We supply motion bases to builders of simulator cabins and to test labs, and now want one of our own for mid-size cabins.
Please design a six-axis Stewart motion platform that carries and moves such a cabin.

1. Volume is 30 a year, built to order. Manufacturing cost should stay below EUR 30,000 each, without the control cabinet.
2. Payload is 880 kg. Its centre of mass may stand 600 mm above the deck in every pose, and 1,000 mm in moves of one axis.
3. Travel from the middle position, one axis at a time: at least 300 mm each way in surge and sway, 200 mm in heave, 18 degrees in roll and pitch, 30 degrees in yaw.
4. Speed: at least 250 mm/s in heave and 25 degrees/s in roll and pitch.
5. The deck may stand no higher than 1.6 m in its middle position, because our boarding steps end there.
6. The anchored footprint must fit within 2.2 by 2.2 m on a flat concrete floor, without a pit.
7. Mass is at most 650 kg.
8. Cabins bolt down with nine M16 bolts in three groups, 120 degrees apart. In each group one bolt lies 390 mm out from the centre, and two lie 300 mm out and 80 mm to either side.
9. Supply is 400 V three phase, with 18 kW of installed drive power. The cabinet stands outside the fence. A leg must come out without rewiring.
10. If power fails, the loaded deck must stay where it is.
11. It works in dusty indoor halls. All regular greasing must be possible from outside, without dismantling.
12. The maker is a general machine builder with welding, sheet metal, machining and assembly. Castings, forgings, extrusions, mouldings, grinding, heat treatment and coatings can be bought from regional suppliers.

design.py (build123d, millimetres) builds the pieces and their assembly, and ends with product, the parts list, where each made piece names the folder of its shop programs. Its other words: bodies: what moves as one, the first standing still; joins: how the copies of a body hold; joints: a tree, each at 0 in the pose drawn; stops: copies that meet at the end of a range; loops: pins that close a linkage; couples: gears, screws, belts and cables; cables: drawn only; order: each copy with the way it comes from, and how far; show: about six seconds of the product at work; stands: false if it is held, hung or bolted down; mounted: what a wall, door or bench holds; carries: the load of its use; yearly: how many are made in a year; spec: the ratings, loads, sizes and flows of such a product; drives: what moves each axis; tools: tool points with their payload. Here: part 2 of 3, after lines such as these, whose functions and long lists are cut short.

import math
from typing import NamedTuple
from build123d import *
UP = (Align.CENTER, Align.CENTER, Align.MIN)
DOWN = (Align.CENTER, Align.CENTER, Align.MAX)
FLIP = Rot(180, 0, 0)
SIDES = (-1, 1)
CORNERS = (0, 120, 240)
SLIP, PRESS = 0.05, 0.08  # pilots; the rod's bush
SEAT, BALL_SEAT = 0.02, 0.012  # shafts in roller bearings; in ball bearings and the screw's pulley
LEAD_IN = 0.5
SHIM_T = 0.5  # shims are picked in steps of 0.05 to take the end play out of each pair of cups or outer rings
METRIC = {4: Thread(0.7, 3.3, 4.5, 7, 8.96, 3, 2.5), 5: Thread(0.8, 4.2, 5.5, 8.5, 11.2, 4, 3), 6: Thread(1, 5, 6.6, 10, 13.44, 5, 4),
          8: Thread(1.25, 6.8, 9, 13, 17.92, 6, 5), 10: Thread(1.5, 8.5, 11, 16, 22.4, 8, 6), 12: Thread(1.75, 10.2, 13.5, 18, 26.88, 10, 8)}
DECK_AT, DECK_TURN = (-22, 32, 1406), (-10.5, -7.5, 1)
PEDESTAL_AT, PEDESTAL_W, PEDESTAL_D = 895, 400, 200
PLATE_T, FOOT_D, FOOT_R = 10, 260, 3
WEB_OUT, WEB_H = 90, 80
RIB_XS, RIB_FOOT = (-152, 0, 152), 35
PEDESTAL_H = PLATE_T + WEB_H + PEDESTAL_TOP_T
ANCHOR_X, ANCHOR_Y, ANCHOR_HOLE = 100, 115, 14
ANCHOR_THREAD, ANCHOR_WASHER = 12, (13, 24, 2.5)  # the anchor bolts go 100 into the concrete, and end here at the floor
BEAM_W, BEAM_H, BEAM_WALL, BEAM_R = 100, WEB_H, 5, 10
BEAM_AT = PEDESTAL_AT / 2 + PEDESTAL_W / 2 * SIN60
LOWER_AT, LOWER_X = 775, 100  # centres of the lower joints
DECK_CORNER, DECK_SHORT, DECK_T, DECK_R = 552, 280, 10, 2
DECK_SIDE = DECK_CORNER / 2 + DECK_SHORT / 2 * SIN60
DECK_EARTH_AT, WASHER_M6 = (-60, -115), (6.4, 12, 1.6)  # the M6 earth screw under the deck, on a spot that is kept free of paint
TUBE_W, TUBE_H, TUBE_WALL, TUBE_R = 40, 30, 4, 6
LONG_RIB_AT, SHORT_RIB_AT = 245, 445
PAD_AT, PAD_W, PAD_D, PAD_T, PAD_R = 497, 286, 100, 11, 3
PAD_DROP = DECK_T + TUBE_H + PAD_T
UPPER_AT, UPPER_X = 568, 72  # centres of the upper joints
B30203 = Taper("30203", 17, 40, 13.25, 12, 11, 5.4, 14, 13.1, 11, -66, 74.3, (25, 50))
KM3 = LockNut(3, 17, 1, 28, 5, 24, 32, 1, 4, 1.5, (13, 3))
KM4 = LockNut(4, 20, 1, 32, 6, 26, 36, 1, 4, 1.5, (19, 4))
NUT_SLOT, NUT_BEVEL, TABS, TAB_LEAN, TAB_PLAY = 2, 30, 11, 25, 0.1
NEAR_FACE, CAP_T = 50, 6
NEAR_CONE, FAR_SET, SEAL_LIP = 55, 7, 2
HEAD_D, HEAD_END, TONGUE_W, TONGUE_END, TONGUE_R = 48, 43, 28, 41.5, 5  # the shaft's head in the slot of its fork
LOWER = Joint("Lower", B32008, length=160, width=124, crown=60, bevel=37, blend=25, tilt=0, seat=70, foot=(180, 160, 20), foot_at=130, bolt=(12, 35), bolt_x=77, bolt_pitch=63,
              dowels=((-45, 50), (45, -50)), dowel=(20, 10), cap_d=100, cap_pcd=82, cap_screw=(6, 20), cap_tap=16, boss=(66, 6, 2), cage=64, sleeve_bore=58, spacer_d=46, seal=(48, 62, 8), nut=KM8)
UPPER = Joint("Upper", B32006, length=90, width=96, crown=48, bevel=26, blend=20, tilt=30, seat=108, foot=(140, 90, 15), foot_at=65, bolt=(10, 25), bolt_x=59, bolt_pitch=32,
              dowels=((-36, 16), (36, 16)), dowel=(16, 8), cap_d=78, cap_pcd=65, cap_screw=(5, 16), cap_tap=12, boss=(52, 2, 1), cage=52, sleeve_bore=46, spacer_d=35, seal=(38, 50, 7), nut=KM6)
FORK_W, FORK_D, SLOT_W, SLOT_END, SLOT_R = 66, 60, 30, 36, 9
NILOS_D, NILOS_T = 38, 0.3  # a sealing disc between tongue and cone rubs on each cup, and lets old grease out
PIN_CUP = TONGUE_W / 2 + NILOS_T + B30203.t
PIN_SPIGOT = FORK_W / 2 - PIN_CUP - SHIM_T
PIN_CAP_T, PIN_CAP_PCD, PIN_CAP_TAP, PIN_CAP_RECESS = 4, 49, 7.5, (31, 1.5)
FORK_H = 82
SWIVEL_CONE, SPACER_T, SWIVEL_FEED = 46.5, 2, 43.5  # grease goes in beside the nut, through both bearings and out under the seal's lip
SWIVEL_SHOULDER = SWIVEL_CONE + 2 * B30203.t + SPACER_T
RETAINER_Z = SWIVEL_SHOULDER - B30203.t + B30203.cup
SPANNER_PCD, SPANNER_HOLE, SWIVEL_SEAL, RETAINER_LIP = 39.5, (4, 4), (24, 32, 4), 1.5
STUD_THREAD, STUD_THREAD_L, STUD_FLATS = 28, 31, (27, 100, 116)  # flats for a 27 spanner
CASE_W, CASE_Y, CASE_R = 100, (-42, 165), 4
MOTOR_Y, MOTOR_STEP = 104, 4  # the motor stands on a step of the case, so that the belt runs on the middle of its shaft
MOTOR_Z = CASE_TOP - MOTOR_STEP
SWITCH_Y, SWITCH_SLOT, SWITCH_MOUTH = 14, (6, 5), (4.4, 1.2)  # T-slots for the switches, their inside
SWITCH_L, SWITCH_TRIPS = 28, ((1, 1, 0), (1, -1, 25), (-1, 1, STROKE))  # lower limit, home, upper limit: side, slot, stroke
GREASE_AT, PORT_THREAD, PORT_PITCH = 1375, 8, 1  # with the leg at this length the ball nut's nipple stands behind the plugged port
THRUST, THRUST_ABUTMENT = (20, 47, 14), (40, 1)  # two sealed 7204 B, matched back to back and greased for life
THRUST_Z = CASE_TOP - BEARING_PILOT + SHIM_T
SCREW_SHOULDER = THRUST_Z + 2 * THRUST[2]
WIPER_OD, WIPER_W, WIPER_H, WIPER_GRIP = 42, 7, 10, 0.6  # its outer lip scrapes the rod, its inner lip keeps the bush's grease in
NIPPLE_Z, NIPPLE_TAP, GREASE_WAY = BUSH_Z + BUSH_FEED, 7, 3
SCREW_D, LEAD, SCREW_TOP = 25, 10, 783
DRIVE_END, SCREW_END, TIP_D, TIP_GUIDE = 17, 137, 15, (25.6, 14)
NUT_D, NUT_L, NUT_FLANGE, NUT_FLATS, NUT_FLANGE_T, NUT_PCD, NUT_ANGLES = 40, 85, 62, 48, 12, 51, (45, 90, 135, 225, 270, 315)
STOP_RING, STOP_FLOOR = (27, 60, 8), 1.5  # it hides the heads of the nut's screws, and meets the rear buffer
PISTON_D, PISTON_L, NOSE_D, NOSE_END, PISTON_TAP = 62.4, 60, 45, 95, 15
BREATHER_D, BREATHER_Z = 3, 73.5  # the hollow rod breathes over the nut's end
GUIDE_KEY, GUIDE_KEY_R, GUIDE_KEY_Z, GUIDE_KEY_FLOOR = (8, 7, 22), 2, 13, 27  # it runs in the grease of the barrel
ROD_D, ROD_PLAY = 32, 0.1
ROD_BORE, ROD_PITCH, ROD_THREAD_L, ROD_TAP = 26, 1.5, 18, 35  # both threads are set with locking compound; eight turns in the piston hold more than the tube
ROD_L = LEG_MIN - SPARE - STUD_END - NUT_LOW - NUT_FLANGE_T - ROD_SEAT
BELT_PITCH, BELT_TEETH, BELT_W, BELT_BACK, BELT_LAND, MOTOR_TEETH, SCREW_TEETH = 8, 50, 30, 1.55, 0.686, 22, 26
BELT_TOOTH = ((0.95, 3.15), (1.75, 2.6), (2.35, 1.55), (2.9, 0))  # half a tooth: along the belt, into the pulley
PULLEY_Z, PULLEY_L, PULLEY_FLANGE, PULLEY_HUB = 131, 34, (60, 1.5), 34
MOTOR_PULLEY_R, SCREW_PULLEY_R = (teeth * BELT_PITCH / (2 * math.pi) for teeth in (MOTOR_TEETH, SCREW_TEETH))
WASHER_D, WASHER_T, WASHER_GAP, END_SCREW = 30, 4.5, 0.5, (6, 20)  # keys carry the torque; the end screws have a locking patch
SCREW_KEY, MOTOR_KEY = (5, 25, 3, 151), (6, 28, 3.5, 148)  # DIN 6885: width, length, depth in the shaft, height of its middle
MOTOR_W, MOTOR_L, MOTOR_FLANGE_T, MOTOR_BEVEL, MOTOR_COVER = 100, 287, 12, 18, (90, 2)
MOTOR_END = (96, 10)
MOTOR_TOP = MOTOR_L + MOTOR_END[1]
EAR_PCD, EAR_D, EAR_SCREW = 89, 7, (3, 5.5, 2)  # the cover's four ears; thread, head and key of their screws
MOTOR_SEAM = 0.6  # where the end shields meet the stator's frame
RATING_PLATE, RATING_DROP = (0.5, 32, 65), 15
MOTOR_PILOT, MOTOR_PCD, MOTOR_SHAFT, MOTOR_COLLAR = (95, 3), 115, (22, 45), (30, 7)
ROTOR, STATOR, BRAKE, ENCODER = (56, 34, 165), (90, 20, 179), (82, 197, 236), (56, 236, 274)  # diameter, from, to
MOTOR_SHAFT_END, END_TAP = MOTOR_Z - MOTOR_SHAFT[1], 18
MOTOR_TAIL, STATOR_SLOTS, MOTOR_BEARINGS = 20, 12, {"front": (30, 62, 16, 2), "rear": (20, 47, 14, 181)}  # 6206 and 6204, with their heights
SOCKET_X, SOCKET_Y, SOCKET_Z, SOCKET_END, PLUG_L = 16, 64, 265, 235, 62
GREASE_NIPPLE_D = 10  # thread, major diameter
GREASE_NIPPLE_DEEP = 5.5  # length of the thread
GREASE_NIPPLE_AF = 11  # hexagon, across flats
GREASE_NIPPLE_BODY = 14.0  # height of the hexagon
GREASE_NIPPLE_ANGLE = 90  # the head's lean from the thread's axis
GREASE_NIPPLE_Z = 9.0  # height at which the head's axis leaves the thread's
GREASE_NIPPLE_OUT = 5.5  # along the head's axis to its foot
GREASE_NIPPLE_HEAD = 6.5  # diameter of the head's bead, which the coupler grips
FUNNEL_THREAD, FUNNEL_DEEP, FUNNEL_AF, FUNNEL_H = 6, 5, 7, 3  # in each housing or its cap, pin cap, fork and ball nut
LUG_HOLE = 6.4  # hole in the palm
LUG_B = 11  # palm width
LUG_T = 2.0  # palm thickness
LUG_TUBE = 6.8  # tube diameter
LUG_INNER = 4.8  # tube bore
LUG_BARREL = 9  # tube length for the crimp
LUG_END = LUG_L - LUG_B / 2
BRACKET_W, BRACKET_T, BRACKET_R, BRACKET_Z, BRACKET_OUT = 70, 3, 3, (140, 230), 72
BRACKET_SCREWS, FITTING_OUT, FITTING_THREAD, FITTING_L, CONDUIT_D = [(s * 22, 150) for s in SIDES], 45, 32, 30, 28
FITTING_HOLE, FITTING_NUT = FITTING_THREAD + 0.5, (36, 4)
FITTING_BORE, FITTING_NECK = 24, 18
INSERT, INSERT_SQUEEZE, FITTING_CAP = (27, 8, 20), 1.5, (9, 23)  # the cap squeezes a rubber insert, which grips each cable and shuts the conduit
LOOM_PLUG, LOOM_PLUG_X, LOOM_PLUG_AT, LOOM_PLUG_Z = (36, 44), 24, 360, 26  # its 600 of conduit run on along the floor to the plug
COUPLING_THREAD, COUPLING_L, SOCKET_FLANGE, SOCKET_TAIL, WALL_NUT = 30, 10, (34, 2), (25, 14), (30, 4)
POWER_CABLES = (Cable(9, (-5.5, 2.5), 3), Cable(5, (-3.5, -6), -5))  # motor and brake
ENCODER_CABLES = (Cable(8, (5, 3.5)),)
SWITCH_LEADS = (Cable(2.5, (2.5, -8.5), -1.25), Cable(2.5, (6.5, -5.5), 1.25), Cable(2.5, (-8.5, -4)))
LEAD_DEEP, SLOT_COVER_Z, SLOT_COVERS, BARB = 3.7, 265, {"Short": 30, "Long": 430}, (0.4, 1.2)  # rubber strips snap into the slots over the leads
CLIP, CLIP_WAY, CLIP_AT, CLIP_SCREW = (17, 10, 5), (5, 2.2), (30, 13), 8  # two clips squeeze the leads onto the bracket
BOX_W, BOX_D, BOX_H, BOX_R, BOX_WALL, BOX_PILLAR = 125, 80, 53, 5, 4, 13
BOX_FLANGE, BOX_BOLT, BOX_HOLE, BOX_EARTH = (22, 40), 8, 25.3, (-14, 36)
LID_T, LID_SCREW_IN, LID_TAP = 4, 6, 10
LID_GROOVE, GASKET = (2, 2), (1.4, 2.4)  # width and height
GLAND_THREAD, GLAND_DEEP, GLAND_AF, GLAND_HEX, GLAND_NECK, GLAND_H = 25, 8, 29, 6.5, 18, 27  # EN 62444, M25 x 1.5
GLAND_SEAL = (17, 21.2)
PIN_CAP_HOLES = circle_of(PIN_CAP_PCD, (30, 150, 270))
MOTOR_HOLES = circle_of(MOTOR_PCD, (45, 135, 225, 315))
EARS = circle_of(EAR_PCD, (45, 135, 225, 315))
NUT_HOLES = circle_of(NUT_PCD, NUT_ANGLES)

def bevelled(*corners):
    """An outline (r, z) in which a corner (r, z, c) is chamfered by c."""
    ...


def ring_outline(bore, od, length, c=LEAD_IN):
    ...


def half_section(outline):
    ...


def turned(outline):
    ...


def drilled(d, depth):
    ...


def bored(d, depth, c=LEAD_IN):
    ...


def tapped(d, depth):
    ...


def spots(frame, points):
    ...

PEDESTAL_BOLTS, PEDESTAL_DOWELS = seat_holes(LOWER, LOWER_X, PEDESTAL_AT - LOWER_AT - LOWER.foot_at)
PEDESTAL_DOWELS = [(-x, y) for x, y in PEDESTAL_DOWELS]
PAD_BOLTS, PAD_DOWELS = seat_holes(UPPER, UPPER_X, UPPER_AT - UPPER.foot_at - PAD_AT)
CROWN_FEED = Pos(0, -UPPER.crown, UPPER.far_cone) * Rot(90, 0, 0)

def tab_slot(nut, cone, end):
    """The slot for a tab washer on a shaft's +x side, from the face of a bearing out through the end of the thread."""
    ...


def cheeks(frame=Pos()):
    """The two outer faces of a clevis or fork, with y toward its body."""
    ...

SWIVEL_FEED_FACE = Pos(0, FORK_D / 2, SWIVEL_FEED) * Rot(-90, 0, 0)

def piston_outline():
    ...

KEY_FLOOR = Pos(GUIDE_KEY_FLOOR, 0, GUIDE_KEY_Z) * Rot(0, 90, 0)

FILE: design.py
def make_piston():
    with BuildPart() as piston:
        revolve(half_section(piston_outline()), Axis.Z)
        with BuildSketch(Plane(KEY_FLOOR)):
            RectangleRounded(GUIDE_KEY[2], GUIDE_KEY[0], GUIDE_KEY_R)
        extrude(amount=GUIDE_KEY[1], mode=Mode.SUBTRACT)
        with Locations(*spots(FLIP, NUT_HOLES)):
            tapped(6, PISTON_TAP)
        with Locations(Pos(-NOSE_D / 2, 0, BREATHER_Z) * Rot(0, -90, 0)):
            drilled(BREATHER_D, NOSE_D / 2)
    return piston.part


def make_stop_ring():
    bore, od, t = STOP_RING
    with BuildPart() as ring:
        Cylinder(od / 2, t, align=UP)
        Hole(bore / 2)
        with Locations(*NUT_HOLES):
            Hole(METRIC[6].clear / 2)
        with BuildSketch():
            with Locations(*[Rot(0, 0, a) * Pos(od / 2, 0) for a in NUT_ANGLES]):
                SlotCenterToCenter(od - NUT_PCD, METRIC[6].head + 1)
        extrude(amount=t - STOP_FLOOR, mode=Mode.SUBTRACT)
    return ring.part


def make_guide_key():
    with BuildPart() as key:
        with BuildSketch():
            RectangleRounded(GUIDE_KEY[2] - SLIP, GUIDE_KEY[0] - SLIP, GUIDE_KEY_R)
        extrude(amount=GUIDE_KEY[1])
    return key.part


ROD_CORE = STUD_THREAD - ROD_PITCH


def rod_outline():
    r, bore, tap, core = (ROD_D - ROD_PLAY) / 2, ROD_BORE / 2, ROD_L - ROD_TAP, ROD_L - ROD_TAP - 4 * ROD_PITCH
    return bevelled((bore, 0, LEAD_IN), (r, 0, 1), (r, ROD_L, LEAD_IN), (STUD_THREAD / 2, ROD_L), (STUD_THREAD / 2, tap), (ROD_CORE / 2, tap), (ROD_CORE / 2, core), (bore, core))


def make_rod():
    return turned(rod_outline())


def tip_guide_outline():
    return ring_outline(TIP_D, TIP_GUIDE[0], TIP_GUIDE[1] - 0.1)


def make_tip_guide():
    return turned(tip_guide_outline())


def washer_outline():
    hole, rim = METRIC[6].clear / 2, METRIC[6].sunk / 2 + 0.1
    return bevelled((hole, 0), (WASHER_D / 2, 0, 0.3), (WASHER_D / 2, WASHER_T, 0.3), (rim, WASHER_T), (hole, WASHER_T + hole - rim))


def make_pulley_washer():
    return turned(washer_outline())


CLIP_SCREWS = [(s * (CLIP_AT[0] - CLIP_SCREW), CLIP_AT[1]) for s in SIDES]


def make_conduit_bracket():
    """Its back lies on y = 0, against the end of the belt case."""
    (low, top), t = BRACKET_Z, BRACKET_T
    with BuildPart() as bracket:
        with BuildSketch(Plane.YZ) as side:
            Polygon((0, low), (t, low), (t, top - t), (BRACKET_OUT, top - t), (BRACKET_OUT, top), (0, top), align=None)
            fillet(side.vertices().sort_by_distance((t, top - t, 0))[0], BRACKET_R)
            fillet(side.vertices().sort_by_distance((0, top, 0))[0], BRACKET_R + t)
        extrude(amount=BRACKET_W / 2, both=True)
        fillet(bracket.edges().filter_by(Axis.Z).group_by(Axis.Y)[-1] + bracket.edges().filter_by(Axis.Y).group_by(Axis.Z)[0], CASE_R)
        with Locations((0, FITTING_OUT, top)):
            drilled(FITTING_HOLE, t)
        with Locations(*spots(Pos(0, 0, top), CLIP_SCREWS)):
            drilled(4, t)
        with Locations(*[Pos(x, t, z) * Rot(-90, 0, 0) for x, z in BRACKET_SCREWS]):
            drilled(METRIC[5].clear, t)
    return bracket.part


# ---------------------------------------------------------------- bought parts

def hexagon(across, z):
    with BuildSketch(Plane.XY.offset(z)) as outline:
        RegularPolygon(across / 2, 6, major_radius=False)
    return outline.sketch


def make_cap_screw(d, length):
    m = METRIC[d]
    with BuildPart() as screw:
        revolve(half_section(bevelled((0, -length), (d / 2, -length, 0.6), (d / 2, 0), (m.head / 2, 0), (m.head / 2, d, 0.09 * d), (0, d))), Axis.Z)
        extrude(hexagon(m.key, d), -0.55 * d, mode=Mode.SUBTRACT)
    return screw.part


def make_countersunk_screw(d, length):
    m = METRIC[d]
    with BuildPart() as screw:
        revolve(half_section(bevelled((0, -length), (d / 2, -length, 0.1 * d), (d / 2, (d - m.sunk) / 2), (m.sunk / 2, 0), (0, 0))), Axis.Z)
        extrude(hexagon(m.sunk_key, 0), -0.44 * d, mode=Mode.SUBTRACT)
    return screw.part


def make_washer(bore, od, t):
    with BuildPart() as washer:
        Cylinder(od / 2, t, align=UP)
        Hole(bore / 2)
    return washer.part


def make_shim(bore, od):
    return make_washer(bore, od - 0.1, SHIM_T)


def make_hexagon_nut(d, across, h):
    with BuildPart() as nut:
        revolve(half_section(bevelled((d / 2, 0), (0.6 * across, 0, 0.1 * across), (0.6 * across, h, 0.1 * across), (d / 2, h))), Axis.Z)
        extrude(hexagon(across, 0), h, mode=Mode.INTERSECT)
    return nut.part


def make_square_nut(d, across, h):
    with BuildPart() as nut:
        revolve(half_section([(d / 2, 0), (0.75 * across, 0), (0.75 * across, 0.7 * h), (across / 2 - 0.2, h), (d / 2, h)]), Axis.Z)
        Box(across, across, h, align=UP, mode=Mode.INTERSECT)
    return nut.part


def make_hexagon_bolt(d, length, across, h):
    with BuildPart() as bolt:
        revolve(half_section(bevelled((0, 0), (0.6 * across, 0, 0.1 * across), (0.6 * across, h, 0.1 * across), (0, h))), Axis.Z)
        extrude(hexagon(across, 0), h, mode=Mode.INTERSECT)
        revolve(half_section(bevelled((0, -length), (d / 2, -length, 0.6), (d / 2, 0), (0, 0))), Axis.Z)
    return bolt.part


def make_dowel(d, length):
    return turned(bevelled((0, 0), (d / 2, 0, d / 10), (d / 2, length, d / 10), (0, length)))


def make_cup(b):
    slope = math.tan(math.radians(b.angle))
    return turned(bevelled((0.04 - b.apex * slope, 0), (b.od / 2, 0, 0.6), (b.od / 2, b.cup, 0.3), (0.04 + (b.cup - b.apex) * slope, b.cup)))


def make_cone(b):
    # The rollers are one solid with the cone, and their cage is left out
    taper, long = math.radians(b.angle - b.lean), 0.68 * b.cone
    slope, low, high = math.tan(math.radians(b.lean) - taper), b.t - 0.87 * b.cone, b.t - 0.19 * b.cone
    r_low, r_high = ((z - b.apex) * slope + 0.05 for z in (low, high))
    small, large = r_low + 0.12 * b.roller, r_high + 0.35 * b.roller
    with BuildPart() as cone:
        revolve(half_section(bevelled((b.bore / 2, b.t - b.cone), (small, b.t - b.cone), (small, low), (r_low, low), (r_high, high), (large, high), (large, b.t), (b.bore / 2, b.t, 0.8))), Axis.Z)
        with Locations(*[Rot(0, 0, 360 * k / b.rollers) * Pos(0, 0, b.apex) * Rot(0, b.lean, 0) * Pos(0, 0, b.reach) for k in range(b.rollers)]):
            Cone((b.reach - long / 2) * math.tan(taper), (b.reach + long / 2) * math.tan(taper), long)
    return cone.part


THRUST_BALL, THRUST_BALLS = 7.9, 11
THRUST_PITCH_R = (THRUST[0] + THRUST[1]) / 4
THRUST_LAND = THRUST_PITCH_R - 2.5


def make_thrust_outer_ring():
    _, od, w = THRUST
    with BuildPart() as ring:
        revolve(half_section(bevelled((THRUST_PITCH_R + 2, 0), (od / 2, 0, 0.6), (od / 2, w, 0.6), (THRUST_PITCH_R + 3.6, w), (THRUST_PITCH_R + 3.6, w / 2), (THRUST_PITCH_R + 2, w / 2))), Axis.Z)
        with Locations((0, 0, w / 2)):
            Torus(THRUST_PITCH_R, THRUST_BALL / 2 + 0.03, mode=Mode.SUBTRACT)
        for z in (0.7, w - 1.7):  # the two seals are one solid with the ring
            revolve(half_section([(THRUST_LAND + 0.05, z), (od / 2 - 1, z), (od / 2 - 1, z + 1), (THRUST_LAND + 0.05, z + 1)]), Axis.Z)
    return ring.part


def make_thrust_inner_ring():
    bore, _, w = THRUST
    with BuildPart() as ring:
        revolve(half_section(ring_outline(bore, 2 * THRUST_LAND, w, 0.6)), Axis.Z)
        with Locations((0, 0, w / 2)):
            with PolarLocations(THRUST_PITCH_R, THRUST_BALLS):
                Sphere(THRUST_BALL / 2)
    return ring.part


def make_bearing_nut(n):
    bevel = (n.od - n.face) / 2 * math.tan(math.radians(NUT_BEVEL))
    with BuildPart() as nut:
        revolve(half_section(bevelled((n.thread / 2, 0), (n.face / 2, 0), (n.od / 2, bevel), (n.od / 2, n.h, LEAD_IN), (n.thread / 2, n.h))), Axis.Z)
        with PolarLocations(n.od / 2, 4):
            Box(2 * NUT_SLOT, n.tab, n.h, align=UP, mode=Mode.SUBTRACT)
    return nut.part


def make_tab_washer(n):
    """The outer tab on +x is bent up into a slot of the nut."""
    t, w, bore, bent = n.washer_t, n.tab - 2 * TAB_PLAY, n.thread / 2 + TAB_PLAY, n.od / 2 - NUT_SLOT + TAB_PLAY
    rise = (n.washer_od - n.face) / 2 * math.tan(math.radians(TAB_LEAN))
    with BuildPart() as washer:
        revolve(half_section([(bore, 0), (n.face / 2, 0), (n.washer_od / 2, rise), (n.washer_od / 2, rise + t), (n.face / 2, t), (bore, t)]), Axis.Z)
        with BuildSketch():
            Circle(n.face / 2 + TAB_PLAY)
            with Locations(*[Rot(0, 0, 360 * k / TABS) * Pos(n.washer_od / 2, 0) for k in range(1, TABS)]):
                Rectangle(n.washer_od - n.face + 2, w)
        extrude(amount=rise + t, mode=Mode.INTERSECT)
        with BuildSketch(Plane.XZ):
            inner = n.thread / 2 - n.slot + TAB_PLAY
            Polygon((inner, 0), (bent + t, 0), (bent + t, t + n.h / 2), (bent, t + n.h / 2), (bent, t), (inner, t), align=None)
        extrude(amount=w / 2, both=True)
    return washer.part


def make_nilos_ring():
    r, rim, h = B30203.bore / 2 + 0.05, NILOS_D / 2, NILOS_T + B30203.t - B30203.cup
    return turned([(r, 0), (rim, 0), (rim, h), (rim - NILOS_T, h), (rim - NILOS_T, NILOS_T), (r, NILOS_T)])


def make_lip_seal(d, od, w, grip=0):
    r, h = d / 2, (od - d) / 2
    shell = [(r + a * h, b * w) for a, b in ((0.92, 0), (1, 0.1), (1, 0.9), (0.92, 1), (0.76, 1), (0.72, 0.28))]
    lip = [(r + a * w, b * w) for a, b in ((0.3, 0.28), (0.36, 0.88), (0.23, 0.95), (-grip / w, 0.72), (0.205, 0.28), (0.22, 0))]
    return turned(shell + lip)


def make_rod_wiper():
    # Its steel case is one solid with the rubber
    rod, out = (ROD_D - ROD_PLAY) / 2, WIPER_OD / 2
    lips = [(2.5, WIPER_W), (0.3, WIPER_H), (-WIPER_GRIP, WIPER_H), (0.6, 6), (0.6, 3.5), (-WIPER_GRIP / 2, 1.2), (0.8, 0.4), (2, 3), (3, 3), (3, 0)]
    return turned(bevelled((out, 0, LEAD_IN), (out, WIPER_W), *[(rod + r, z) for r, z in lips]))


def make_band(bore, od, w):
    with BuildPart() as band:
        Cylinder(od / 2, w, align=UP)
        Hole(bore / 2)
        with Locations((0, od / 2, 0)):
            Box(1.5, od - bore + 2, w, align=UP, mode=Mode.SUBTRACT)
    return band.part


def make_circlip():
    with BuildPart() as clip:
        with BuildSketch():
            with Locations((0, 0.4)):
                Circle(8.9)
            with Locations((0, -8)):
                RectangleRounded(10, 4.4, 1)
            Circle(14.3 / 2, mode=Mode.SUBTRACT)
            Rectangle(3.3, 12, align=(Align.CENTER, Align.MAX), mode=Mode.SUBTRACT)
            with GridLocations(6.7, 1, 2, 1), Locations((0, -8.4)):
                Circle(0.85, mode=Mode.SUBTRACT)
        extrude(amount=1)
    return clip.part


def make_key(size):
    with BuildPart() as key:
        with BuildSketch():
            SlotOverall(size[1], size[0])
        extrude(amount=size[0])
    return key.part


def key_floor(shaft, size):
    return Pos(shaft / 2 - size[2], 0, size[3]) * Rot(0, 90, 0)


CLIP_Z = SCREW_TOP + TIP_GUIDE[1]


def make_ball_screw():
    drive, journal, seat, tip, step = (DRIVE_END + BALL_SEAT) / 2, THRUST[0] / 2, (THRUST[0] + BALL_SEAT) / 2, TIP_D / 2 - 0.03, PULLEY_Z + PULLEY_L
    with BuildPart() as screw:
        revolve(half_section(bevelled((0, SCREW_END), (drive, SCREW_END, LEAD_IN), (drive, step), (journal, step, LEAD_IN), (journal, THRUST_Z), (seat, THRUST_Z + LEAD_IN), (seat, SCREW_SHOULDER),
                                      (SCREW_D / 2, SCREW_SHOULDER, LEAD_IN), (SCREW_D / 2, SCREW_TOP, 1), (tip, SCREW_TOP), (tip, CLIP_Z), (7.15, CLIP_Z), (7.15, CLIP_Z + 1.1), (tip, CLIP_Z + 1.1), (tip, CLIP_Z + 3.5, LEAD_IN), (0, CLIP_Z + 3.5))), Axis.Z)
        with BuildSketch(Plane(key_floor(DRIVE_END, SCREW_KEY))):
            SlotOverall(SCREW_KEY[1], SCREW_KEY[0])
        extrude(amount=SCREW_KEY[0], mode=Mode.SUBTRACT)
        extrude(tab_slot(KM4, THRUST_Z, step), KM4.tab, mode=Mode.SUBTRACT)
        with Locations(Pos(0, 0, SCREW_END) * FLIP):
            tapped(6, END_TAP)
    return screw.part


OIL_FACE = Pos(-NUT_FLATS / 2, 0, NUT_FLANGE_T / 2) * Rot(0, -90, 0)


def make_ball_nut():
    with BuildPart() as nut:
        Cylinder(NUT_FLANGE / 2, NUT_FLANGE_T, align=UP)
        Box(NUT_FLATS, NUT_FLANGE, NUT_FLANGE_T, align=UP, mode=Mode.INTERSECT)
        with Locations(*NUT_HOLES):
            Hole(METRIC[6].clear / 2)
        Cylinder(NUT_D / 2 - 0.015, NUT_L, align=UP)
        chamfer(nut.edges().group_by(Axis.Z)[-1], 0.8)
        Hole(SCREW_D / 2 + 0.05)
        with Locations(OIL_FACE):  # the oil hole leads into the ball track
            drilled(FUNNEL_THREAD, FUNNEL_DEEP + 2)
            drilled(GREASE_WAY, NUT_FLATS / 2)
    return nut.part


def make_pulley(teeth, bore, key, shaft_end, collar=None):
    """The motor's pulley has flanges, and a hub from the shaft's end to its collar. The screw's is plain, and its washer lies in a recess."""
    tip, (flange_d, flange_t), washer = teeth * BELT_PITCH / (2 * math.pi) - BELT_LAND, PULLEY_FLANGE, shaft_end - WASHER_GAP - PULLEY_Z
    with BuildPart() as pulley:
        with BuildSketch():
            Circle(tip)
            with PolarLocations(tip, teeth, start_angle=90):
                Ellipse(3.4, 2.9, mode=Mode.SUBTRACT)
        extrude(amount=PULLEY_L)
        if collar:
            with Locations((0, 0, washer)):
                Cylinder(PULLEY_HUB / 2, collar - PULLEY_Z - washer, align=UP)
            with Locations((0, 0, 0), (0, 0, PULLEY_L - flange_t)):
                Cylinder(flange_d / 2, flange_t, align=UP)
        else:
            with Locations(FLIP):
                drilled(WASHER_D + 1, washer)
        Hole(bore / 2)
        Box(bore / 2 + key[0] - key[2] + 0.3, key[0], 4 * PULLEY_L, align=(Align.MIN, Align.CENTER, Align.CENTER), mode=Mode.SUBTRACT)
    return pulley.part


BELT_SLANT = math.asin((SCREW_PULLEY_R - MOTOR_PULLEY_R) / MOTOR_Y)
BELT_WRAP, BELT_SPAN = SCREW_PULLEY_R * (math.pi / 2 + BELT_SLANT), MOTOR_Y * math.cos(BELT_SLANT)
BELT_HALF = BELT_WRAP + BELT_SPAN + MOTOR_PULLEY_R * (math.pi / 2 - BELT_SLANT)


def belt_point(s, h):
    """The point s along the belt's pitch line from the back of the screw's pulley, and h outside it; the pulleys lie on the x axis."""
    s = (s + BELT_HALF) % (2 * BELT_HALF) - BELT_HALF
    run = min(max(abs(s) - BELT_WRAP, 0) / BELT_SPAN, 1)
    turn = min(abs(s), BELT_WRAP) / SCREW_PULLEY_R + max(abs(s) - BELT_WRAP - BELT_SPAN, 0) / MOTOR_PULLEY_R
    r = SCREW_PULLEY_R + run * (MOTOR_PULLEY_R - SCREW_PULLEY_R) + h
    return run * MOTOR_Y - r * math.cos(turn), math.copysign(r * math.sin(turn), s)


def make_belt():
    tooth = [(-u, deep) for u, deep in BELT_TOOTH[::-1]] + list(BELT_TOOTH)
    back = [belt_point(s, BELT_BACK) for s in (-BELT_WRAP, 0, BELT_WRAP, BELT_WRAP + BELT_SPAN, BELT_HALF, -BELT_WRAP - BELT_SPAN)]
    with BuildPart() as belt:
        with BuildSketch():
            with BuildLine():
                ThreePointArc(*back[:3])
                Line(back[2], back[3])
                ThreePointArc(*back[3:])
                Line(back[5], back[0])
            make_face()
            Polygon(*[belt_point(2 * BELT_HALF * k / BELT_TEETH + u, -BELT_LAND - deep) for k in range(BELT_TEETH) for u, deep in tooth][::-1], align=None, mode=Mode.SUBTRACT)
        extrude(amount=BELT_W / 2, both=True)
    return belt.part


def make_motor_housing():
    # The end shields and the cover's screws are one solid with the frame
    with BuildPart() as motor:
        with BuildSketch():
            RectangleRounded(MOTOR_W, MOTOR_W, CASE_R)
            with Locations(*MOTOR_HOLES):
                Circle(METRIC[8].clear / 2, mode=Mode.SUBTRACT)
        extrude(amount=MOTOR_FLANGE_T)
        with BuildSketch(Plane.XY.offset(MOTOR_FLANGE_T)) as body:
            Rectangle(MOTOR_W, MOTOR_W)
            chamfer(body.vertices(), MOTOR_BEVEL)
            with Locations(*MOTOR_HOLES):
                Circle(METRIC[8].head / 2 + 1.5, mode=Mode.SUBTRACT)
        extrude(amount=MOTOR_L - MOTOR_FLANGE_T)
        with BuildSketch(*[Plane.XY.offset(z) for z in STATOR[1:]]):
            Circle(MOTOR_W)
            add(offset(body.sketch_local, -MOTOR_SEAM, mode=Mode.PRIVATE), mode=Mode.SUBTRACT)
        extrude(amount=MOTOR_SEAM, mode=Mode.SUBTRACT)
        with Locations((0, 0, MOTOR_L)):
            Cylinder(MOTOR_END[0] / 2, MOTOR_END[1], align=UP)
        d, head, key = EAR_SCREW
        with Locations(*spots(Pos(0, 0, MOTOR_TOP + MOTOR_COVER[1]), EARS)):
            Cylinder(d / 2, MOTOR_COVER[1], align=DOWN)
            Cylinder(head / 2, key, align=UP)
        with BuildSketch(Plane.XY.offset(MOTOR_TOP + MOTOR_COVER[1] + key)):
            with Locations(*EARS):
                RegularPolygon(key / 2, 6, major_radius=False)
        extrude(amount=-key / 2, mode=Mode.SUBTRACT)
        Cylinder(MOTOR_PILOT[0] / 2 - 0.015, MOTOR_PILOT[1] - 0.2, align=DOWN)
        chamfer(motor.edges().group_by(Axis.Z)[0], LEAD_IN)
        Hole(MOTOR_COLLAR[0] / 2 + 0.5)
        for d, low, high in (STATOR, (BRAKE[0], BRAKE[1], MOTOR_TOP), *[(od, z, z + w) for _, od, w, z in MOTOR_BEARINGS.values()]):
            with Locations((0, 0, high)):
                drilled(d, high - low)
    return motor.part


def make_motor_stator():
    """The slotted stack, with the heads of its windings at both ends."""
    (d, low, high), bore = STATOR, ROTOR[0] + 1.2
    with BuildPart() as stator:
        with BuildSketch(Plane.XY.offset(ROTOR[1])):
            Circle(d / 2)
            Circle(bore / 2, mode=Mode.SUBTRACT)
            with PolarLocations(bore / 2, STATOR_SLOTS):
                Rectangle(4, 2.5, mode=Mode.SUBTRACT)
        extrude(amount=ROTOR[2] - ROTOR[1])
        for stack, head in ((ROTOR[1], low + 1), (ROTOR[2], high - 1)):
            revolve(half_section(bevelled((bore / 2 + 3, stack), (d / 2 - 3, stack), (d / 2 - 3, head, 3), (bore / 2 + 3, head, 3))), Axis.Z)
    return stator.part


def make_motor_bearing(bore, od, w, z):
    """A shielded ball bearing."""
    inner, outer, race = bore / 2 + 0.03, od / 2, (od - bore) / 7
    side = [(inner + race, 0), (inner + race, 1), (outer - race, 1), (outer - race, 0)]
    return turned(bevelled((inner, z, LEAD_IN), *[(r, z + h) for r, h in side], (outer, z, LEAD_IN), (outer, z + w, LEAD_IN), *[(r, z + w - h) for r, h in side[::-1]], (inner, z + w, LEAD_IN)))


def make_motor_rotor():
    shaft, end, collar, low, high = MOTOR_SHAFT[0] / 2 - 0.01, -MOTOR_SHAFT[1], MOTOR_COLLAR[0] / 2, ROTOR[1], ROTOR[2]
    with BuildPart() as rotor:
        revolve(half_section(bevelled((0, end), (shaft, end, LEAD_IN), (shaft, -MOTOR_COLLAR[1]), (collar, -MOTOR_COLLAR[1]), (collar, low), (ROTOR[0] / 2, low), (ROTOR[0] / 2, high),
                                      (MOTOR_TAIL / 2, high), (MOTOR_TAIL / 2, ENCODER[2] - 10), (0, ENCODER[2] - 10))), Axis.Z)
        with BuildSketch(Plane(Pos(0, 0, -MOTOR_Z) * key_floor(MOTOR_SHAFT[0], MOTOR_KEY))):
            SlotOverall(MOTOR_KEY[1], MOTOR_KEY[0])
        extrude(amount=MOTOR_KEY[0], mode=Mode.SUBTRACT)
        with Locations(Pos(0, 0, end) * FLIP):
            tapped(6, END_TAP)
    return rotor.part


def make_motor_brake():
    d, low, high = BRAKE
    return turned(bevelled((MOTOR_TAIL / 2 + 0.2, low), (d / 2, low), (d / 2, low + 26), (d / 2 - 5, low + 26), (d / 2 - 5, high - 6), (d / 2 - 1, high - 6), (d / 2 - 1, high, 1), (MOTOR_TAIL / 2 + 0.2, high)))

def make_motor_encoder():
    d, low, high = ENCODER
    return turned(bevelled((MOTOR_TAIL / 2 + 0.2, low), (d / 2, low), (d / 2, high, 2), (0, high), (0, high - 8), (MOTOR_TAIL / 2 + 0.2, high - 8)))


def make_motor_cover():
    r, top, room = MOTOR_COVER[0] / 2, MOTOR_TOP + MOTOR_COVER[1], BRAKE[0] / 2
    with BuildPart() as cover:
        revolve(half_section(bevelled((room - 2, MOTOR_L), (room, MOTOR_L), (room, MOTOR_TOP), (r, MOTOR_TOP), (r, top, 1), (0.55 * r, top), (0.55 * r, top - 1), (0, top - 1), (0, top - 4), (room - 2, top - 4))), Axis.Z)
        with Locations(*spots(Pos(0, 0, top), EARS)):
            Cylinder(EAR_D / 2, MOTOR_COVER[1], align=DOWN)
            drilled(EAR_SCREW[0] + 0.4, MOTOR_COVER[1])
    return cover.part


def make_motor_rating_plate():
    t, w, h = RATING_PLATE
    with BuildPart() as plate:
        with BuildSketch(Plane.YZ.offset(-MOTOR_W / 2)):
            with Locations((0, MOTOR_L - RATING_DROP - h / 2)):
                RectangleRounded(w, h, 2)
        extrude(amount=-t)
    return plate.part


SOCKETS = [(s * SOCKET_X, SOCKET_Y) for s in SIDES]


def make_motor_sockets():
    """Two angled M23 sockets that point down the motor's side."""
    with BuildPart() as sockets:
        with Locations((0, MOTOR_W / 2 + 1, SOCKET_Z)):
            Box(2 * SOCKET_X + 28, 2, 28)
        with BuildSketch(Plane.XY.offset(SOCKET_Z)):
            with Locations(*[(x, (y + MOTOR_W / 2) / 2 + 6.5) for x, y in SOCKETS]):
                RectangleRounded(24, SOCKET_Y - MOTOR_W / 2 + 11.5, 8)
        extrude(amount=12, both=True)
        with Locations(*spots(Pos(0, 0, SOCKET_END), SOCKETS)):
            Cylinder(23 / 2, SOCKET_Z - SOCKET_END, align=UP)
    return sockets.part


def make_motor_plug(cables):
    """An M23 plug: its coupling nut stands above z = 0, its cables leave through the gland below."""
    with BuildPart() as plug:
        revolve(half_section(bevelled((0, 0), (0, -PLUG_L), (9.5, -PLUG_L, 1), (9.5, 14 - PLUG_L), (11, 14 - PLUG_L, 1), (11, -10), (13, -10, 1), (13, 8, 1), (11.5, 8), (11.5, 0))), Axis.Z)
        for cable in cables:
            with Locations((0, cable.off, -20)):
                drilled(cable.d, PLUG_L)
    return plug.part


SWITCH_SCREW = Pos(0, 0, SWITCH_L / 2 - 5) * Rot(0, 90, 0)


def make_switch():
    """It drops into the slot anywhere; its set screw turns a cam under the lips, and lifts it against them."""
    (slot_w, slot_deep), (mouth_w, mouth_deep) = SWITCH_SLOT, SWITCH_MOUTH
    with BuildPart() as switch:
        Box(slot_deep - 0.3, mouth_w - 0.2, SWITCH_L, align=(Align.MAX, Align.CENTER, Align.CENTER))
        with Locations(SWITCH_SCREW * Pos(0, 0, -mouth_deep)):
            Box(mouth_w - 0.2, slot_w - 0.2, slot_deep - mouth_deep - 0.3, align=DOWN)
        with Locations(SWITCH_SCREW):
            drilled(3, slot_deep)
    return switch.part


def make_slot_cover(length):
    """Its face lies on x = 0, flush with the barrel; its barbs catch behind the lips of the slot."""
    half, lip, (barb, nose) = SWITCH_MOUTH[0] / 2, SWITCH_MOUTH[1], BARB
    side = [(0, half), (-lip, half), (-lip, half + barb), (-lip - nose, half - barb)]
    with BuildPart() as strip:
        with BuildSketch():
            Polygon(*side, *[(x, -y) for x, y in side[::-1]], align=None)
        extrude(amount=length)
    return strip.part


def make_lead_clip():
    """The leads run along y through its origin; its screw stands on -x."""
    with BuildPart() as clip:
        with BuildSketch():
            with Locations((-CLIP_SCREW / 2, 0)):
                RectangleRounded(*CLIP[:2], 1.5)
        extrude(amount=CLIP[2])
        Box(CLIP_WAY[0], CLIP[1], CLIP_WAY[1], align=UP, mode=Mode.SUBTRACT)
        with Locations((-CLIP_SCREW, 0)):
            Hole(METRIC[4].clear / 2)
    return clip.part


def make_set_screw(d, length):
    with BuildPart() as screw:
        revolve(half_section(bevelled((0, -length), (d / 2, -length, 0.12 * d), (d / 2, 0), (0, 0))), Axis.Z)
        extrude(hexagon(d / 2, 0), -0.65 * d, mode=Mode.SUBTRACT)
    return screw.part


def make_grease_nipple_nipple():
    lean = math.radians(GREASE_NIPPLE_ANGLE)
    along = (math.sin(lean), 0, math.cos(lean))
    with BuildPart() as nipple:
        Cylinder(GREASE_NIPPLE_D / 2, GREASE_NIPPLE_DEEP, align=(Align.CENTER, Align.CENTER, Align.MAX))
        chamfer(nipple.edges().group_by(Axis.Z)[0], 0.6)
        with BuildSketch():
            RegularPolygon(GREASE_NIPPLE_AF / 2, 6, major_radius=False, rotation=30)  # a flat faces +x
        extrude(amount=GREASE_NIPPLE_BODY)
        with BuildSketch(Plane(origin=(0, 0, GREASE_NIPPLE_Z), x_dir=(along[2], 0, -along[0]), z_dir=(0, -1, 0))):  # half the head
            f = GREASE_NIPPLE_OUT
            Polygon((0, 0), (3, 0), (3, f), (2.45, f + 1.4), (2.45, f + 2.8), (GREASE_NIPPLE_HEAD / 2, f + 3.8), (GREASE_NIPPLE_HEAD / 2, f + 4.9), (1.6, f + 7.5), (0, f + 7.5), align=None)
        revolve(axis=Axis((0, 0, GREASE_NIPPLE_Z), along))
        with Locations(Plane(origin=(0, 0, GREASE_NIPPLE_Z), x_dir=(along[2], 0, -along[0]), z_dir=along).offset(GREASE_NIPPLE_OUT + 7.5)):
            Cylinder(1, 1, mode=Mode.SUBTRACT)
            with Locations((0, 0, -0.9)):
                Sphere(0.9)  # the ball that closes it
        with Locations((0, 0, -GREASE_NIPPLE_DEEP)):
            Cylinder(1.25, GREASE_NIPPLE_DEEP + GREASE_NIPPLE_Z, align=(Align.CENTER, Align.CENTER, Align.MIN), mode=Mode.SUBTRACT)
    return nipple.part


def make_vent():
    with BuildPart() as vent:
        revolve(half_section(bevelled((1, -4.5), (3, -4.5, 0.5), (3, 0), (5, 0), (5, 3, 0.5), (1, 3))), Axis.Z)
        extrude(hexagon(3, 3), -2.5, mode=Mode.SUBTRACT)
    return vent.part


def make_port_plug():
    r = PORT_THREAD / 2
    with BuildPart() as plug:
        revolve(half_section(bevelled((0, -5), (r, -5, 0.5), (r, 0), (r + 2, 0), (r + 2, 3, 0.5), (0, 3))), Axis.Z)
        extrude(hexagon(4, 3), -3.5, mode=Mode.SUBTRACT)
    return plug.part


def make_funnel_nipple():
    # The ball that closes it is left out
    r = FUNNEL_THREAD / 2
    with BuildPart() as nipple:
        revolve(half_section(bevelled((0, -FUNNEL_DEEP), (r, -FUNNEL_DEEP, 0.6), (r, 0), (0, 0))), Axis.Z)
        extrude(hexagon(FUNNEL_AF, 0), FUNNEL_H)
        with Locations((0, 0, FUNNEL_H)):
            bored(2, FUNNEL_H + FUNNEL_DEEP, r - 1)
    return nipple.part


def make_eye_bolt():
    with BuildPart() as bolt:
        revolve(half_section(bevelled((0, -13), (4, -13, 0.75), (4, 0), (10, 0), (10, 2.7), (2.2, 6), (0, 6))), Axis.Z)
        with Locations(Pos(0, 0, 18) * Rot(90, 0, 0)):
            Torus(14, 4)
    return bolt.part


def make_conduit_fitting():
    bore, pocket = FITTING_BORE / 2, INSERT[0] / 2
    with BuildPart() as fitting:
        revolve(half_section(bevelled((pocket, FITTING_NECK), (pocket, INSERT[1]), (bore, INSERT[1]), (bore, -12), (CONDUIT_D / 2, -12), (CONDUIT_D / 2, -FITTING_L), (19, -FITTING_L, 2), (19, 0),
                                      (FITTING_THREAD / 2, 0), (FITTING_THREAD / 2, FITTING_NECK, 1))), Axis.Z)
        with BuildSketch():
            RegularPolygon(41 / 2, 6, major_radius=False)
            Circle(17, mode=Mode.SUBTRACT)
        extrude(amount=-9)
    return fitting.part


def make_fitting_insert():
    d, low, high = INSERT
    with BuildPart() as insert:
        with BuildSketch(Plane.XY.offset(low)):
            Circle(d / 2)
            for cable in POWER_CABLES + ENCODER_CABLES + SWITCH_LEADS:
                with Locations(cable.lane):
                    Circle(cable.d / 2, mode=Mode.SUBTRACT)
        extrude(amount=high - low + INSERT_SQUEEZE)
    return insert.part


def make_fitting_cap():
    low, high = FITTING_CAP
    with BuildPart() as cap:
        extrude(hexagon(FITTING_NUT[0], low), (high - low) / 2)
        revolve(half_section(bevelled((0, low), (FITTING_NUT[0] / 2 - 0.2, low), (FITTING_NUT[0] / 2 - 0.2, high, 2), (0, high))), Axis.Z)
        Hole(FITTING_BORE / 2)
        with Locations((0, 0, INSERT[2])):
            drilled(FITTING_THREAD, INSERT[2])
    return cap.part


def make_fitting_nut(thread, across, h):
    with BuildPart() as nut:
        extrude(hexagon(across, 0), h)
        Hole(thread / 2)
    return nut.part


def make_loom_plug():
    d, length = LOOM_PLUG
    return turned(bevelled((0, 10), (CONDUIT_D / 2, 10), (CONDUIT_D / 2, 0), (d / 2, 0, 1), (d / 2, 10, 1), (d / 2 - 2, 10), (d / 2 - 2, length - 18), (d / 2, length - 18, 1),
                           (d / 2, length, 1), (COUPLING_THREAD / 2, length), (COUPLING_THREAD / 2, length - COUPLING_L), (0, length - COUPLING_L)))


SOCKET_FRONT = 2 * SOCKET_FLANGE[1] + COUPLING_L


def make_loom_socket():
    """Its flange stands on z = 0, its tail goes through the wall of the box."""
    r, (flange, t), (tail, length) = COUPLING_THREAD / 2, SOCKET_FLANGE, SOCKET_TAIL
    return turned(bevelled((0, -length + 4), (tail / 2 - 2, -length + 4), (tail / 2 - 2, -length), (tail / 2, -length, 1), (tail / 2, 0), (flange / 2, 0), (flange / 2, t, LEAD_IN), (r, t),
                           (r, SOCKET_FRONT, 1), (r - 2, SOCKET_FRONT), (r - 2, SOCKET_FRONT - 4), (0, SOCKET_FRONT - 4)))


BOX_ENTRIES = [(s * LOOM_PLUG_X, LOOM_PLUG_Z) for s in SIDES]
BOX_BOLTS = [(s * (BOX_W + BOX_FLANGE[0]) / 2, 0) for s in SIDES]
LID_SCREWS = [(s * (BOX_W / 2 - LID_SCREW_IN), t * (BOX_D / 2 - LID_SCREW_IN)) for s in SIDES for t in SIDES]
SOCKET_WALL, GLAND_WALL = (Rot(0, 0, a) * Pos(0, -BOX_D / 2) * Rot(90, 0, 0) for a in (0, 180))
BOX_STUD = Pos(BOX_W / 2, *BOX_EARTH) * Rot(0, 90, 0) * Rot(0, 0, -90)


def box_room(grow=0, z=0):
    """The inside of a terminal box, between the pillars for its lid's screws."""
    with BuildSketch(Plane.XY.offset(z)) as room:
        Rectangle(BOX_W - 2 * (BOX_WALL - grow), BOX_D - 2 * (BOX_WALL - grow))
        with GridLocations(BOX_W, BOX_D, 2, 2):
            RectangleRounded(2 * (BOX_PILLAR - grow), 2 * (BOX_PILLAR - grow), BOX_R - grow, mode=Mode.SUBTRACT)
        fillet([v for axis in (Axis.X, Axis.Y) for end in (0, -1) for v in room.vertices().group_by(axis)[end]], 2 + grow)
    return room.sketch


def gasket_track(width):
    outer, inner = (box_room((BOX_WALL + s * width) / 2) for s in (1, -1))
    with BuildSketch(Plane.XY.offset(BOX_H + LID_GROOVE[1])) as track:
        add(outer)
        add(inner, mode=Mode.SUBTRACT)
    return track.sketch


def make_terminal_box():
    with BuildPart() as box:
        with BuildSketch():
            RectangleRounded(BOX_W, BOX_D, BOX_R)
        extrude(amount=BOX_H)
        with BuildSketch():
            RectangleRounded(BOX_W + 2 * BOX_FLANGE[0], BOX_FLANGE[1], BOX_R)
            with Locations(*BOX_BOLTS):
                Circle(METRIC[BOX_BOLT].clear / 2, mode=Mode.SUBTRACT)
        extrude(amount=BOX_WALL)
        extrude(box_room(z=BOX_WALL), BOX_H, mode=Mode.SUBTRACT)
        with Locations(*spots(Pos(0, 0, BOX_H), LID_SCREWS)):
            tapped(4, LID_TAP)
        with Locations(*spots(SOCKET_WALL, BOX_ENTRIES), *spots(GLAND_WALL, BOX_ENTRIES)):
            drilled(BOX_HOLE, BOX_WALL)
        with Locations(BOX_STUD):
            drilled(METRIC[6].clear, BOX_WALL)
    return box.part


def make_box_lid():
    with BuildPart() as lid:
        with BuildSketch(Plane.XY.offset(BOX_H)):
            RectangleRounded(BOX_W, BOX_D, BOX_R)
        extrude(amount=LID_T)
        fillet(lid.edges().group_by(Axis.Z)[-1], 1)
        extrude(gasket_track(LID_GROOVE[0]), -LID_GROOVE[1], mode=Mode.SUBTRACT)
        with Locations(*spots(Pos(0, 0, BOX_H + LID_T), LID_SCREWS)):
            drilled(METRIC[4].clear, LID_T)
    return lid.part


def make_lid_gasket():
    with BuildPart() as gasket:
        extrude(gasket_track(GASKET[0]), -GASKET[1])
    return gasket.part


def make_gland_body():
    r, (cable, seal) = GLAND_THREAD / 2, GLAND_SEAL
    with BuildPart() as body:
        extrude(hexagon(GLAND_AF, 0), GLAND_HEX)
        revolve(half_section(bevelled((0, -GLAND_DEEP), (r, -GLAND_DEEP, LEAD_IN), (r, GLAND_NECK), (0, GLAND_NECK))), Axis.Z)
        Hole(cable / 2 + 0.4)
        with Locations((0, 0, GLAND_NECK)):
            drilled(seal, GLAND_NECK - GLAND_HEX)
    return body.part


GLAND_CONE = [(GLAND_SEAL[1] / 2, GLAND_NECK + 1), (GLAND_SEAL[0] / 2 + 0.7, GLAND_H - 2)]


def make_gland_seal():
    cable, seal = GLAND_SEAL
    return turned([(cable / 2, GLAND_HEX), (seal / 2, GLAND_HEX), *GLAND_CONE, (cable / 2, GLAND_CONE[1][1])])


def make_gland_cap():
    r, low, dome = GLAND_THREAD / 2, GLAND_HEX + 1, GLAND_AF / 2 - 0.5
    with BuildPart() as cap:
        extrude(hexagon(GLAND_AF, low), GLAND_NECK - low)
        Hole(r)
        revolve(half_section(bevelled((r, low), (dome, low), (dome, GLAND_H, 4), (GLAND_CONE[1][0], GLAND_H), *GLAND_CONE[::-1], (r, GLAND_CONE[0][1]))), Axis.Z)
    return cap.part


def make_earth_terminal():
    with BuildPart() as lug:
        with BuildSketch():
            Circle(LUG_B / 2)
            with Locations((LUG_B / 4, 0)):
                Rectangle(LUG_B / 2 + 0.2, LUG_B)
            Circle(LUG_HOLE / 2, mode=Mode.SUBTRACT)
        extrude(amount=LUG_T)
        with BuildSketch(Plane.YZ.offset(LUG_B / 2)):  # the flat palm opens into the tube
            with Locations((0, LUG_T / 2)):
                RectangleRounded(LUG_B, LUG_T, 0.2 * LUG_T)
        with BuildSketch(Plane.YZ.offset(LUG_END - LUG_BARREL)):
            with Locations((0, LUG_TUBE / 2)):
                RectangleRounded(LUG_TUBE, LUG_TUBE, LUG_TUBE / 2 - 0.02)
        loft()
        with BuildSketch(Plane.YZ.offset(LUG_END - LUG_BARREL)):
            with Locations((0, LUG_TUBE / 2)):
                Circle(LUG_TUBE / 2)
        extrude(amount=LUG_BARREL)
        with BuildSketch(Plane.YZ.offset(LUG_END)):
            with Locations((0, LUG_TUBE / 2)):
                Circle(LUG_INNER / 2)
        extrude(amount=-LUG_BARREL, mode=Mode.SUBTRACT)
    return lug.part


# ---------------------------------------------------------------- where each copy stands, and the order of assembly

PLACES, BODIES, JOINS, ORDER, JOINTS, LOOPS, COUPLES, STOPS, DRIVES, CABLES, LOOM_PLUGS = {}, {"base": []}, [], [], [], [], [], [], [], [], []
X, Y, Z = (1, 0, 0), (0, 1, 0), (0, 0, 1)


def point(frame, *p):
    return [round(v, 4) for v in (frame * Pos(*p)).position]


def way(frame, v, sign=1):
    return [round(sign * c, 6) for c in (frame * Pos(*v)).position - frame.position]


def fit(piece, body, *places):
    """Notes copies of a piece on a body, and gives their names."""
    known = PLACES.setdefault(piece, [])
    names = [f"{piece}-{len(known) + k + 1}" for k in range(len(places))]
    known += places
    BODIES.setdefault(body, []).extend(names)
    return names


def join(these, those, how):
    JOINS.extend([a, b, how] for a in these for b in those)


def put(names, frame, v, travel):
    """A step of assembly; v is the side that it comes from, in that frame."""
    return {"put": names, "from": way(frame, v), "travel": travel}


def screws(piece, body, frame, holes, travel):
    return put(fit(piece, body, *spots(frame, holes)), frame, Z, travel)


def group(name, steps):
    ORDER.append({"group": name, "steps": steps})
    return ["@" + name]


def taper_bearing(b, outer, inner, place):
    return fit(f"Cup {b.name}", outer, place), fit(f"Cone {b.name}", inner, place)


def lock_nut(name, n, body, face):
    """The tab washer and the nut that stand on a bearing's face, in their order."""
    return fit(f"Tab washer MB{n.size}", body, face), fit(name, body, face * Pos(0, 0, n.washer_t))


def deck_place(at, turn):
    return Pos(*at) * Rot(0, 0, turn[2]) * Rot(0, turn[1], 0) * Rot(turn[0], 0, 0)


LEGS = [(a, s) for a in CORNERS for s in SIDES]
DECK = deck_place(DECK_AT, DECK_TURN)


def lower_joint_place(a, s):
    return Rot(0, 0, a) * Plane((s * LOWER_X, -LOWER_AT, PEDESTAL_H + LOWER.seat), x_dir=(-1, 0, 0), z_dir=(0, -1, 0)).location


def upper_joint_place(a, s, deck=DECK):
    return deck * Rot(0, 0, a + 60 * s) * Pos(-s * UPPER_X, -UPPER_AT, -PAD_DROP - UPPER.seat) * Rot(UPPER.tilt, 0, 0) * Plane((0, 0, 0), x_dir=(-1, 0, 0), z_dir=(0, 1, 0)).location


def leg_lengths(deck):
    return [(upper_joint_place(a, s, deck).position - lower_joint_place(a, s).position).length for a, s in LEGS]


def build_base():
    ends = []
    for a in CORNERS:
        f = Rot(0, 0, a) * Pos(0, -PEDESTAL_AT)
        middle = f * Pos(0, 0, PLATE_T + WEB_H / 2)
        foot = fit("Foot plate", "base", f)
        webs = fit("Pedestal web", "base", *[middle * Rot(0, 0, t) * Pos(0, PLATE_T - WEB_OUT) * Rot(90, 0, 0) for t in (0, 180)])
        pair = fit("Pedestal end", "base", *[middle * Rot(0, 0, s * 90) * Pos(0, PLATE_T - PEDESTAL_W / 2) * Rot(90, 0, 0) for s in SIDES])
        ribs = [fit("Pedestal rib", "base", *[f * Rot(0, 0, t) * Pos(x + PLATE_T / 2, -WEB_OUT, PLATE_T) * Rot(0, 0, -90) * Rot(90, 0, 0) for x in RIB_XS]) for t in (0, 180)]
        top = fit("Pedestal top", "base", f * Pos(0, 0, PEDESTAL_H))
        join(webs + pair + ribs[0] + ribs[1], foot + top, "weld")  # MAG fillets, 5 mm on the base and 4 on the top; their beads are left out
        join(webs, pair, "weld")
        for web, row in zip(webs, ribs):
            join(row, [web], "weld")
        ends.append((pair, group(f"pedestal {a}", [{"put": foot}, put(webs, f, Z, 100), put(pair, f, Z, 100), put(ribs[0] + ribs[1], f, Z, 100), put(top, f, Z, 50)]), top, f))
    ORDER.append({"put": ends[0][1]})
    for k, a in enumerate(CORNERS):
        f = Rot(0, 0, a + 60) * Pos(0, -BEAM_AT, PLATE_T + BEAM_H / 2)
        beam, after = fit("Base beam", "base", f), ends[(k + 1) % 3]
        join(beam, [ends[k][0][1], after[0][0]], "weld")
        ORDER.append(put(beam, f, Z, 200))
        if k < 2:
            ORDER.append(put(after[1], after[3], (0, -1, 0), 400))
    for _, _, top, f in ends:
        dowels = fit("Dowel 8x20", "base", *spots(f * Pos(0, 0, PEDESTAL_H - LOWER.dowel[1]), PEDESTAL_DOWELS))
        join(dowels, top, "press")
        anchors = [(s * ANCHOR_X, t * ANCHOR_Y) for s in SIDES for t in SIDES]
        ORDER.extend([put(dowels, f, Z, 30), screws("Washer M12", "base", f * Pos(0, 0, PLATE_T), anchors, 200), screws("Floor bolt", "base", f * Pos(0, 0, PLATE_T + ANCHOR_WASHER[2]), anchors, 200)])


def build_top():
    under = DECK * Pos(0, 0, -DECK_T - TUBE_H / 2)
    deck = fit("Deck plate", "top", DECK * Pos(0, 0, -DECK_T))
    longs = fit("Long rim", "top", *[under * Rot(0, 0, a) * Pos(0, TUBE_W / 2 - DECK_SIDE) for a in CORNERS])
    shorts = fit("Short rim", "top", *[under * Rot(0, 0, a + 60) * Pos(0, TUBE_W / 2 - DECK_CORNER) for a in CORNERS])
    ribs = [fit(name, "top", *[under * Rot(0, 0, a + 60) * Pos(0, -at) * Rot(0, 0, 180) for a in CORNERS]) for name, at in (("Long rib", LONG_RIB_AT), ("Short rib", SHORT_RIB_AT))]
    faces = [DECK * Rot(0, 0, a + 60) * Pos(0, -PAD_AT, -PAD_DROP) * FLIP for a in CORNERS]
    pads = fit("Joint pad", "top", *faces)
    join(longs + shorts + ribs[0] + ribs[1], deck, "weld")
    dowels = []
    for k, face in enumerate(faces):
        join([shorts[k], ribs[0][k], ribs[1][k]], [longs[k], longs[(k + 1) % 3]], "weld")
        join([pads[k]], [shorts[k], ribs[1][k]], "weld")
        dowels += fit("Dowel 8x16", "top", *spots(face * Pos(0, 0, -UPPER.dowel[1]), PAD_DOWELS))
        join(dowels[-4:], [pads[k]], "press")
    stud = DECK * Pos(*DECK_EARTH_AT, -DECK_T) * FLIP
    earth = fit("Washer M6", "top", stud), fit("Screw M6x10", "top", stud * Pos(0, 0, WASHER_M6[2]))
    return group("top frame", [{"put": deck}, *[put(names, DECK, (0, 0, -1), 60) for names in (longs, shorts, ribs[0] + ribs[1], pads, dowels, *earth)]])


def build_joint(j, n, f, shaft_place, frame):
    """A housing at f with its shaft, bearings and caps."""
    b, body, cap_screw = j.bearing, f"{j.name.lower()} shaft {n}", "Countersunk M{}x{}".format(*j.cap_screw)
    near, far = f * Pos(0, 0, NEAR_FACE) * FLIP, f * Pos(0, 0, j.far_face)
    block = fit(f"{j.name} housing", frame, f)
    sleeve = fit(f"{j.name} sleeve", frame, f * Pos(0, 0, NEAR_CONE + b.t))
    near_cup, near_cone = taper_bearing(b, frame, body, f * Pos(0, 0, NEAR_CONE + b.t) * FLIP)
    far_cup, far_cone = taper_bearing(b, frame, body, f * Pos(0, 0, j.far_cone - b.t))
    cap, seal = fit(f"{j.name} through cap", frame, near), fit(f"{j.name} seal", frame, near * Pos(0, 0, CAP_T - SEAL_LIP - j.seal[2]))
    shaft = fit(f"{j.name} shaft", body, shaft_place)
    join(seal, cap, "press")
    join(near_cone, shaft, "press")
    sealed = group(f"{j.name.lower()} cap {n}", [{"put": cap}, put(seal, f, Z, 30)])
    shim = fit(f"{j.name} shim", frame, f * Pos(0, 0, NEAR_CONE + b.t + j.sleeve_l))
    # The near cone is pressed on by its own ring before the shaft goes in; the far cone slides on, and comes off by hand to change shim or spacer
    spindle = group(f"{j.name.lower()} spindle {n}", [{"put": shaft}, put(sealed, f, Z, j.length + 30), put(near_cup + near_cone, f, Z, j.length + 30)])
    steps = [{"put": block}, put(spindle, near, Z, j.length + 30), screws(cap_screw, frame, near * Pos(0, 0, CAP_T - 0.1), j.cap_holes, 30),
             put(fit(f"{j.name} cone spacer", body, f * Pos(0, 0, NEAR_CONE + b.cone)), f, Z, j.length), put(sleeve, f, Z, j.length), put(shim, f, Z, 40), put(far_cup + far_cone, far, Z, 40),
             *[put(names, f, Z, 30) for names in lock_nut(f"{j.name} shaft nut", j.nut, body, shaft_place * Pos(0, 0, j.far_cone))],
             put(fit(f"{j.name} blind cap", frame, far), f, Z, 30), screws(cap_screw, frame, far * Pos(0, 0, CAP_T - 0.1), j.cap_holes, 30),
             screws("Funnel nipple", frame, far * Pos(0, 0, CAP_T + j.boss[1]) if j is LOWER else f * CROWN_FEED, [(0, 0)], 20)]
    if j is LOWER:
        steps.append(screws("Eye bolt", frame, f * Pos(0, -j.crown, j.foot_at) * Rot(90, 0, 0), [(0, 0)], 30))
    return group(f"{j.name.lower()} joint {n}", steps), shaft


def pin_steps(f, fork_body, shaft_body, shaft):
    """The cross pin of the clevis or fork at f, with its bearings and caps."""
    pin = fit("Cross pin", shaft_body, f * Rot(0, 90, 0))
    join(pin, shaft, "press")
    steps = [put(pin, f, X, 80)]
    for face in cheeks(f):
        cup, cone = taper_bearing(B30203, fork_body, shaft_body, face * Pos(0, 0, PIN_CUP - FORK_W / 2) * FLIP)
        join(cone, pin, "press")
        steps += [put(fit("Nilos ring", shaft_body, face * Pos(0, 0, (TONGUE_W - FORK_W) / 2)), face, Z, 30), put(cup + cone, face, Z, 30),
                  put(fit("Pin shim", fork_body, face * Pos(0, 0, -PIN_SPIGOT - SHIM_T)), face, Z, 20), put(fit("Pin cap", fork_body, face), face, Z, 20),
                  screws("Countersunk M4x10", fork_body, face * Pos(0, 0, PIN_CAP_T - 0.1), PIN_CAP_HOLES, 20), screws("Funnel nipple", fork_body, face * Pos(0, 0, PIN_CAP_T), [(0, 0)], 20)]
    return steps


def build_fork(n, f):
    fork, rod, b = f"fork {n}", f"rod {n}", B30203
    stud = fit("Swivel stud", rod, f)
    cup1, cone1 = taper_bearing(b, fork, rod, f * Pos(0, 0, SWIVEL_SHOULDER - b.t))
    cup2, cone2 = taper_bearing(b, fork, rod, f * Pos(0, 0, SWIVEL_CONE + b.t) * FLIP)
    retainer, seal = fit("Swivel retainer", fork, f * Pos(0, 0, RETAINER_Z)), fit("Swivel seal", fork, f * Pos(0, 0, FORK_H - RETAINER_LIP - SWIVEL_SEAL[2]))
    join(cone1, stud, "press")
    join(seal, retainer, "press")
    sealed = group(f"retainer {n}", [{"put": retainer}, put(seal, f, (0, 0, -1), 20)])
    return group(f"swivel {n}", [{"put": stud}, *[put(names, f, (0, 0, -1), 90) for names in (
        sealed, cup1 + cone1, fit("Swivel cone spacer", rod, f * Pos(0, 0, SWIVEL_CONE + b.cone)), fit("Swivel spacer", fork, f * Pos(0, 0, SWIVEL_CONE + b.t)), cup2 + cone2,
        *lock_nut("Swivel nut", KM3, rod, f * Pos(0, 0, SWIVEL_CONE) * FLIP), fit("Rod fork", fork, f))], screws("Funnel nipple", fork, f * SWIVEL_FEED_FACE, [(0, 0)], 20)])


def pulley_steps(pulley, body, f, shaft_end):
    under = f * Pos(0, 0, shaft_end - WASHER_GAP) * FLIP
    return [put(pulley, under, Z, 60), put(fit("Pulley washer", body, under), under, Z, 30), screws("Pulley screw", body, under * Pos(0, 0, WASHER_T - 0.1), [(0, 0)], 40)]
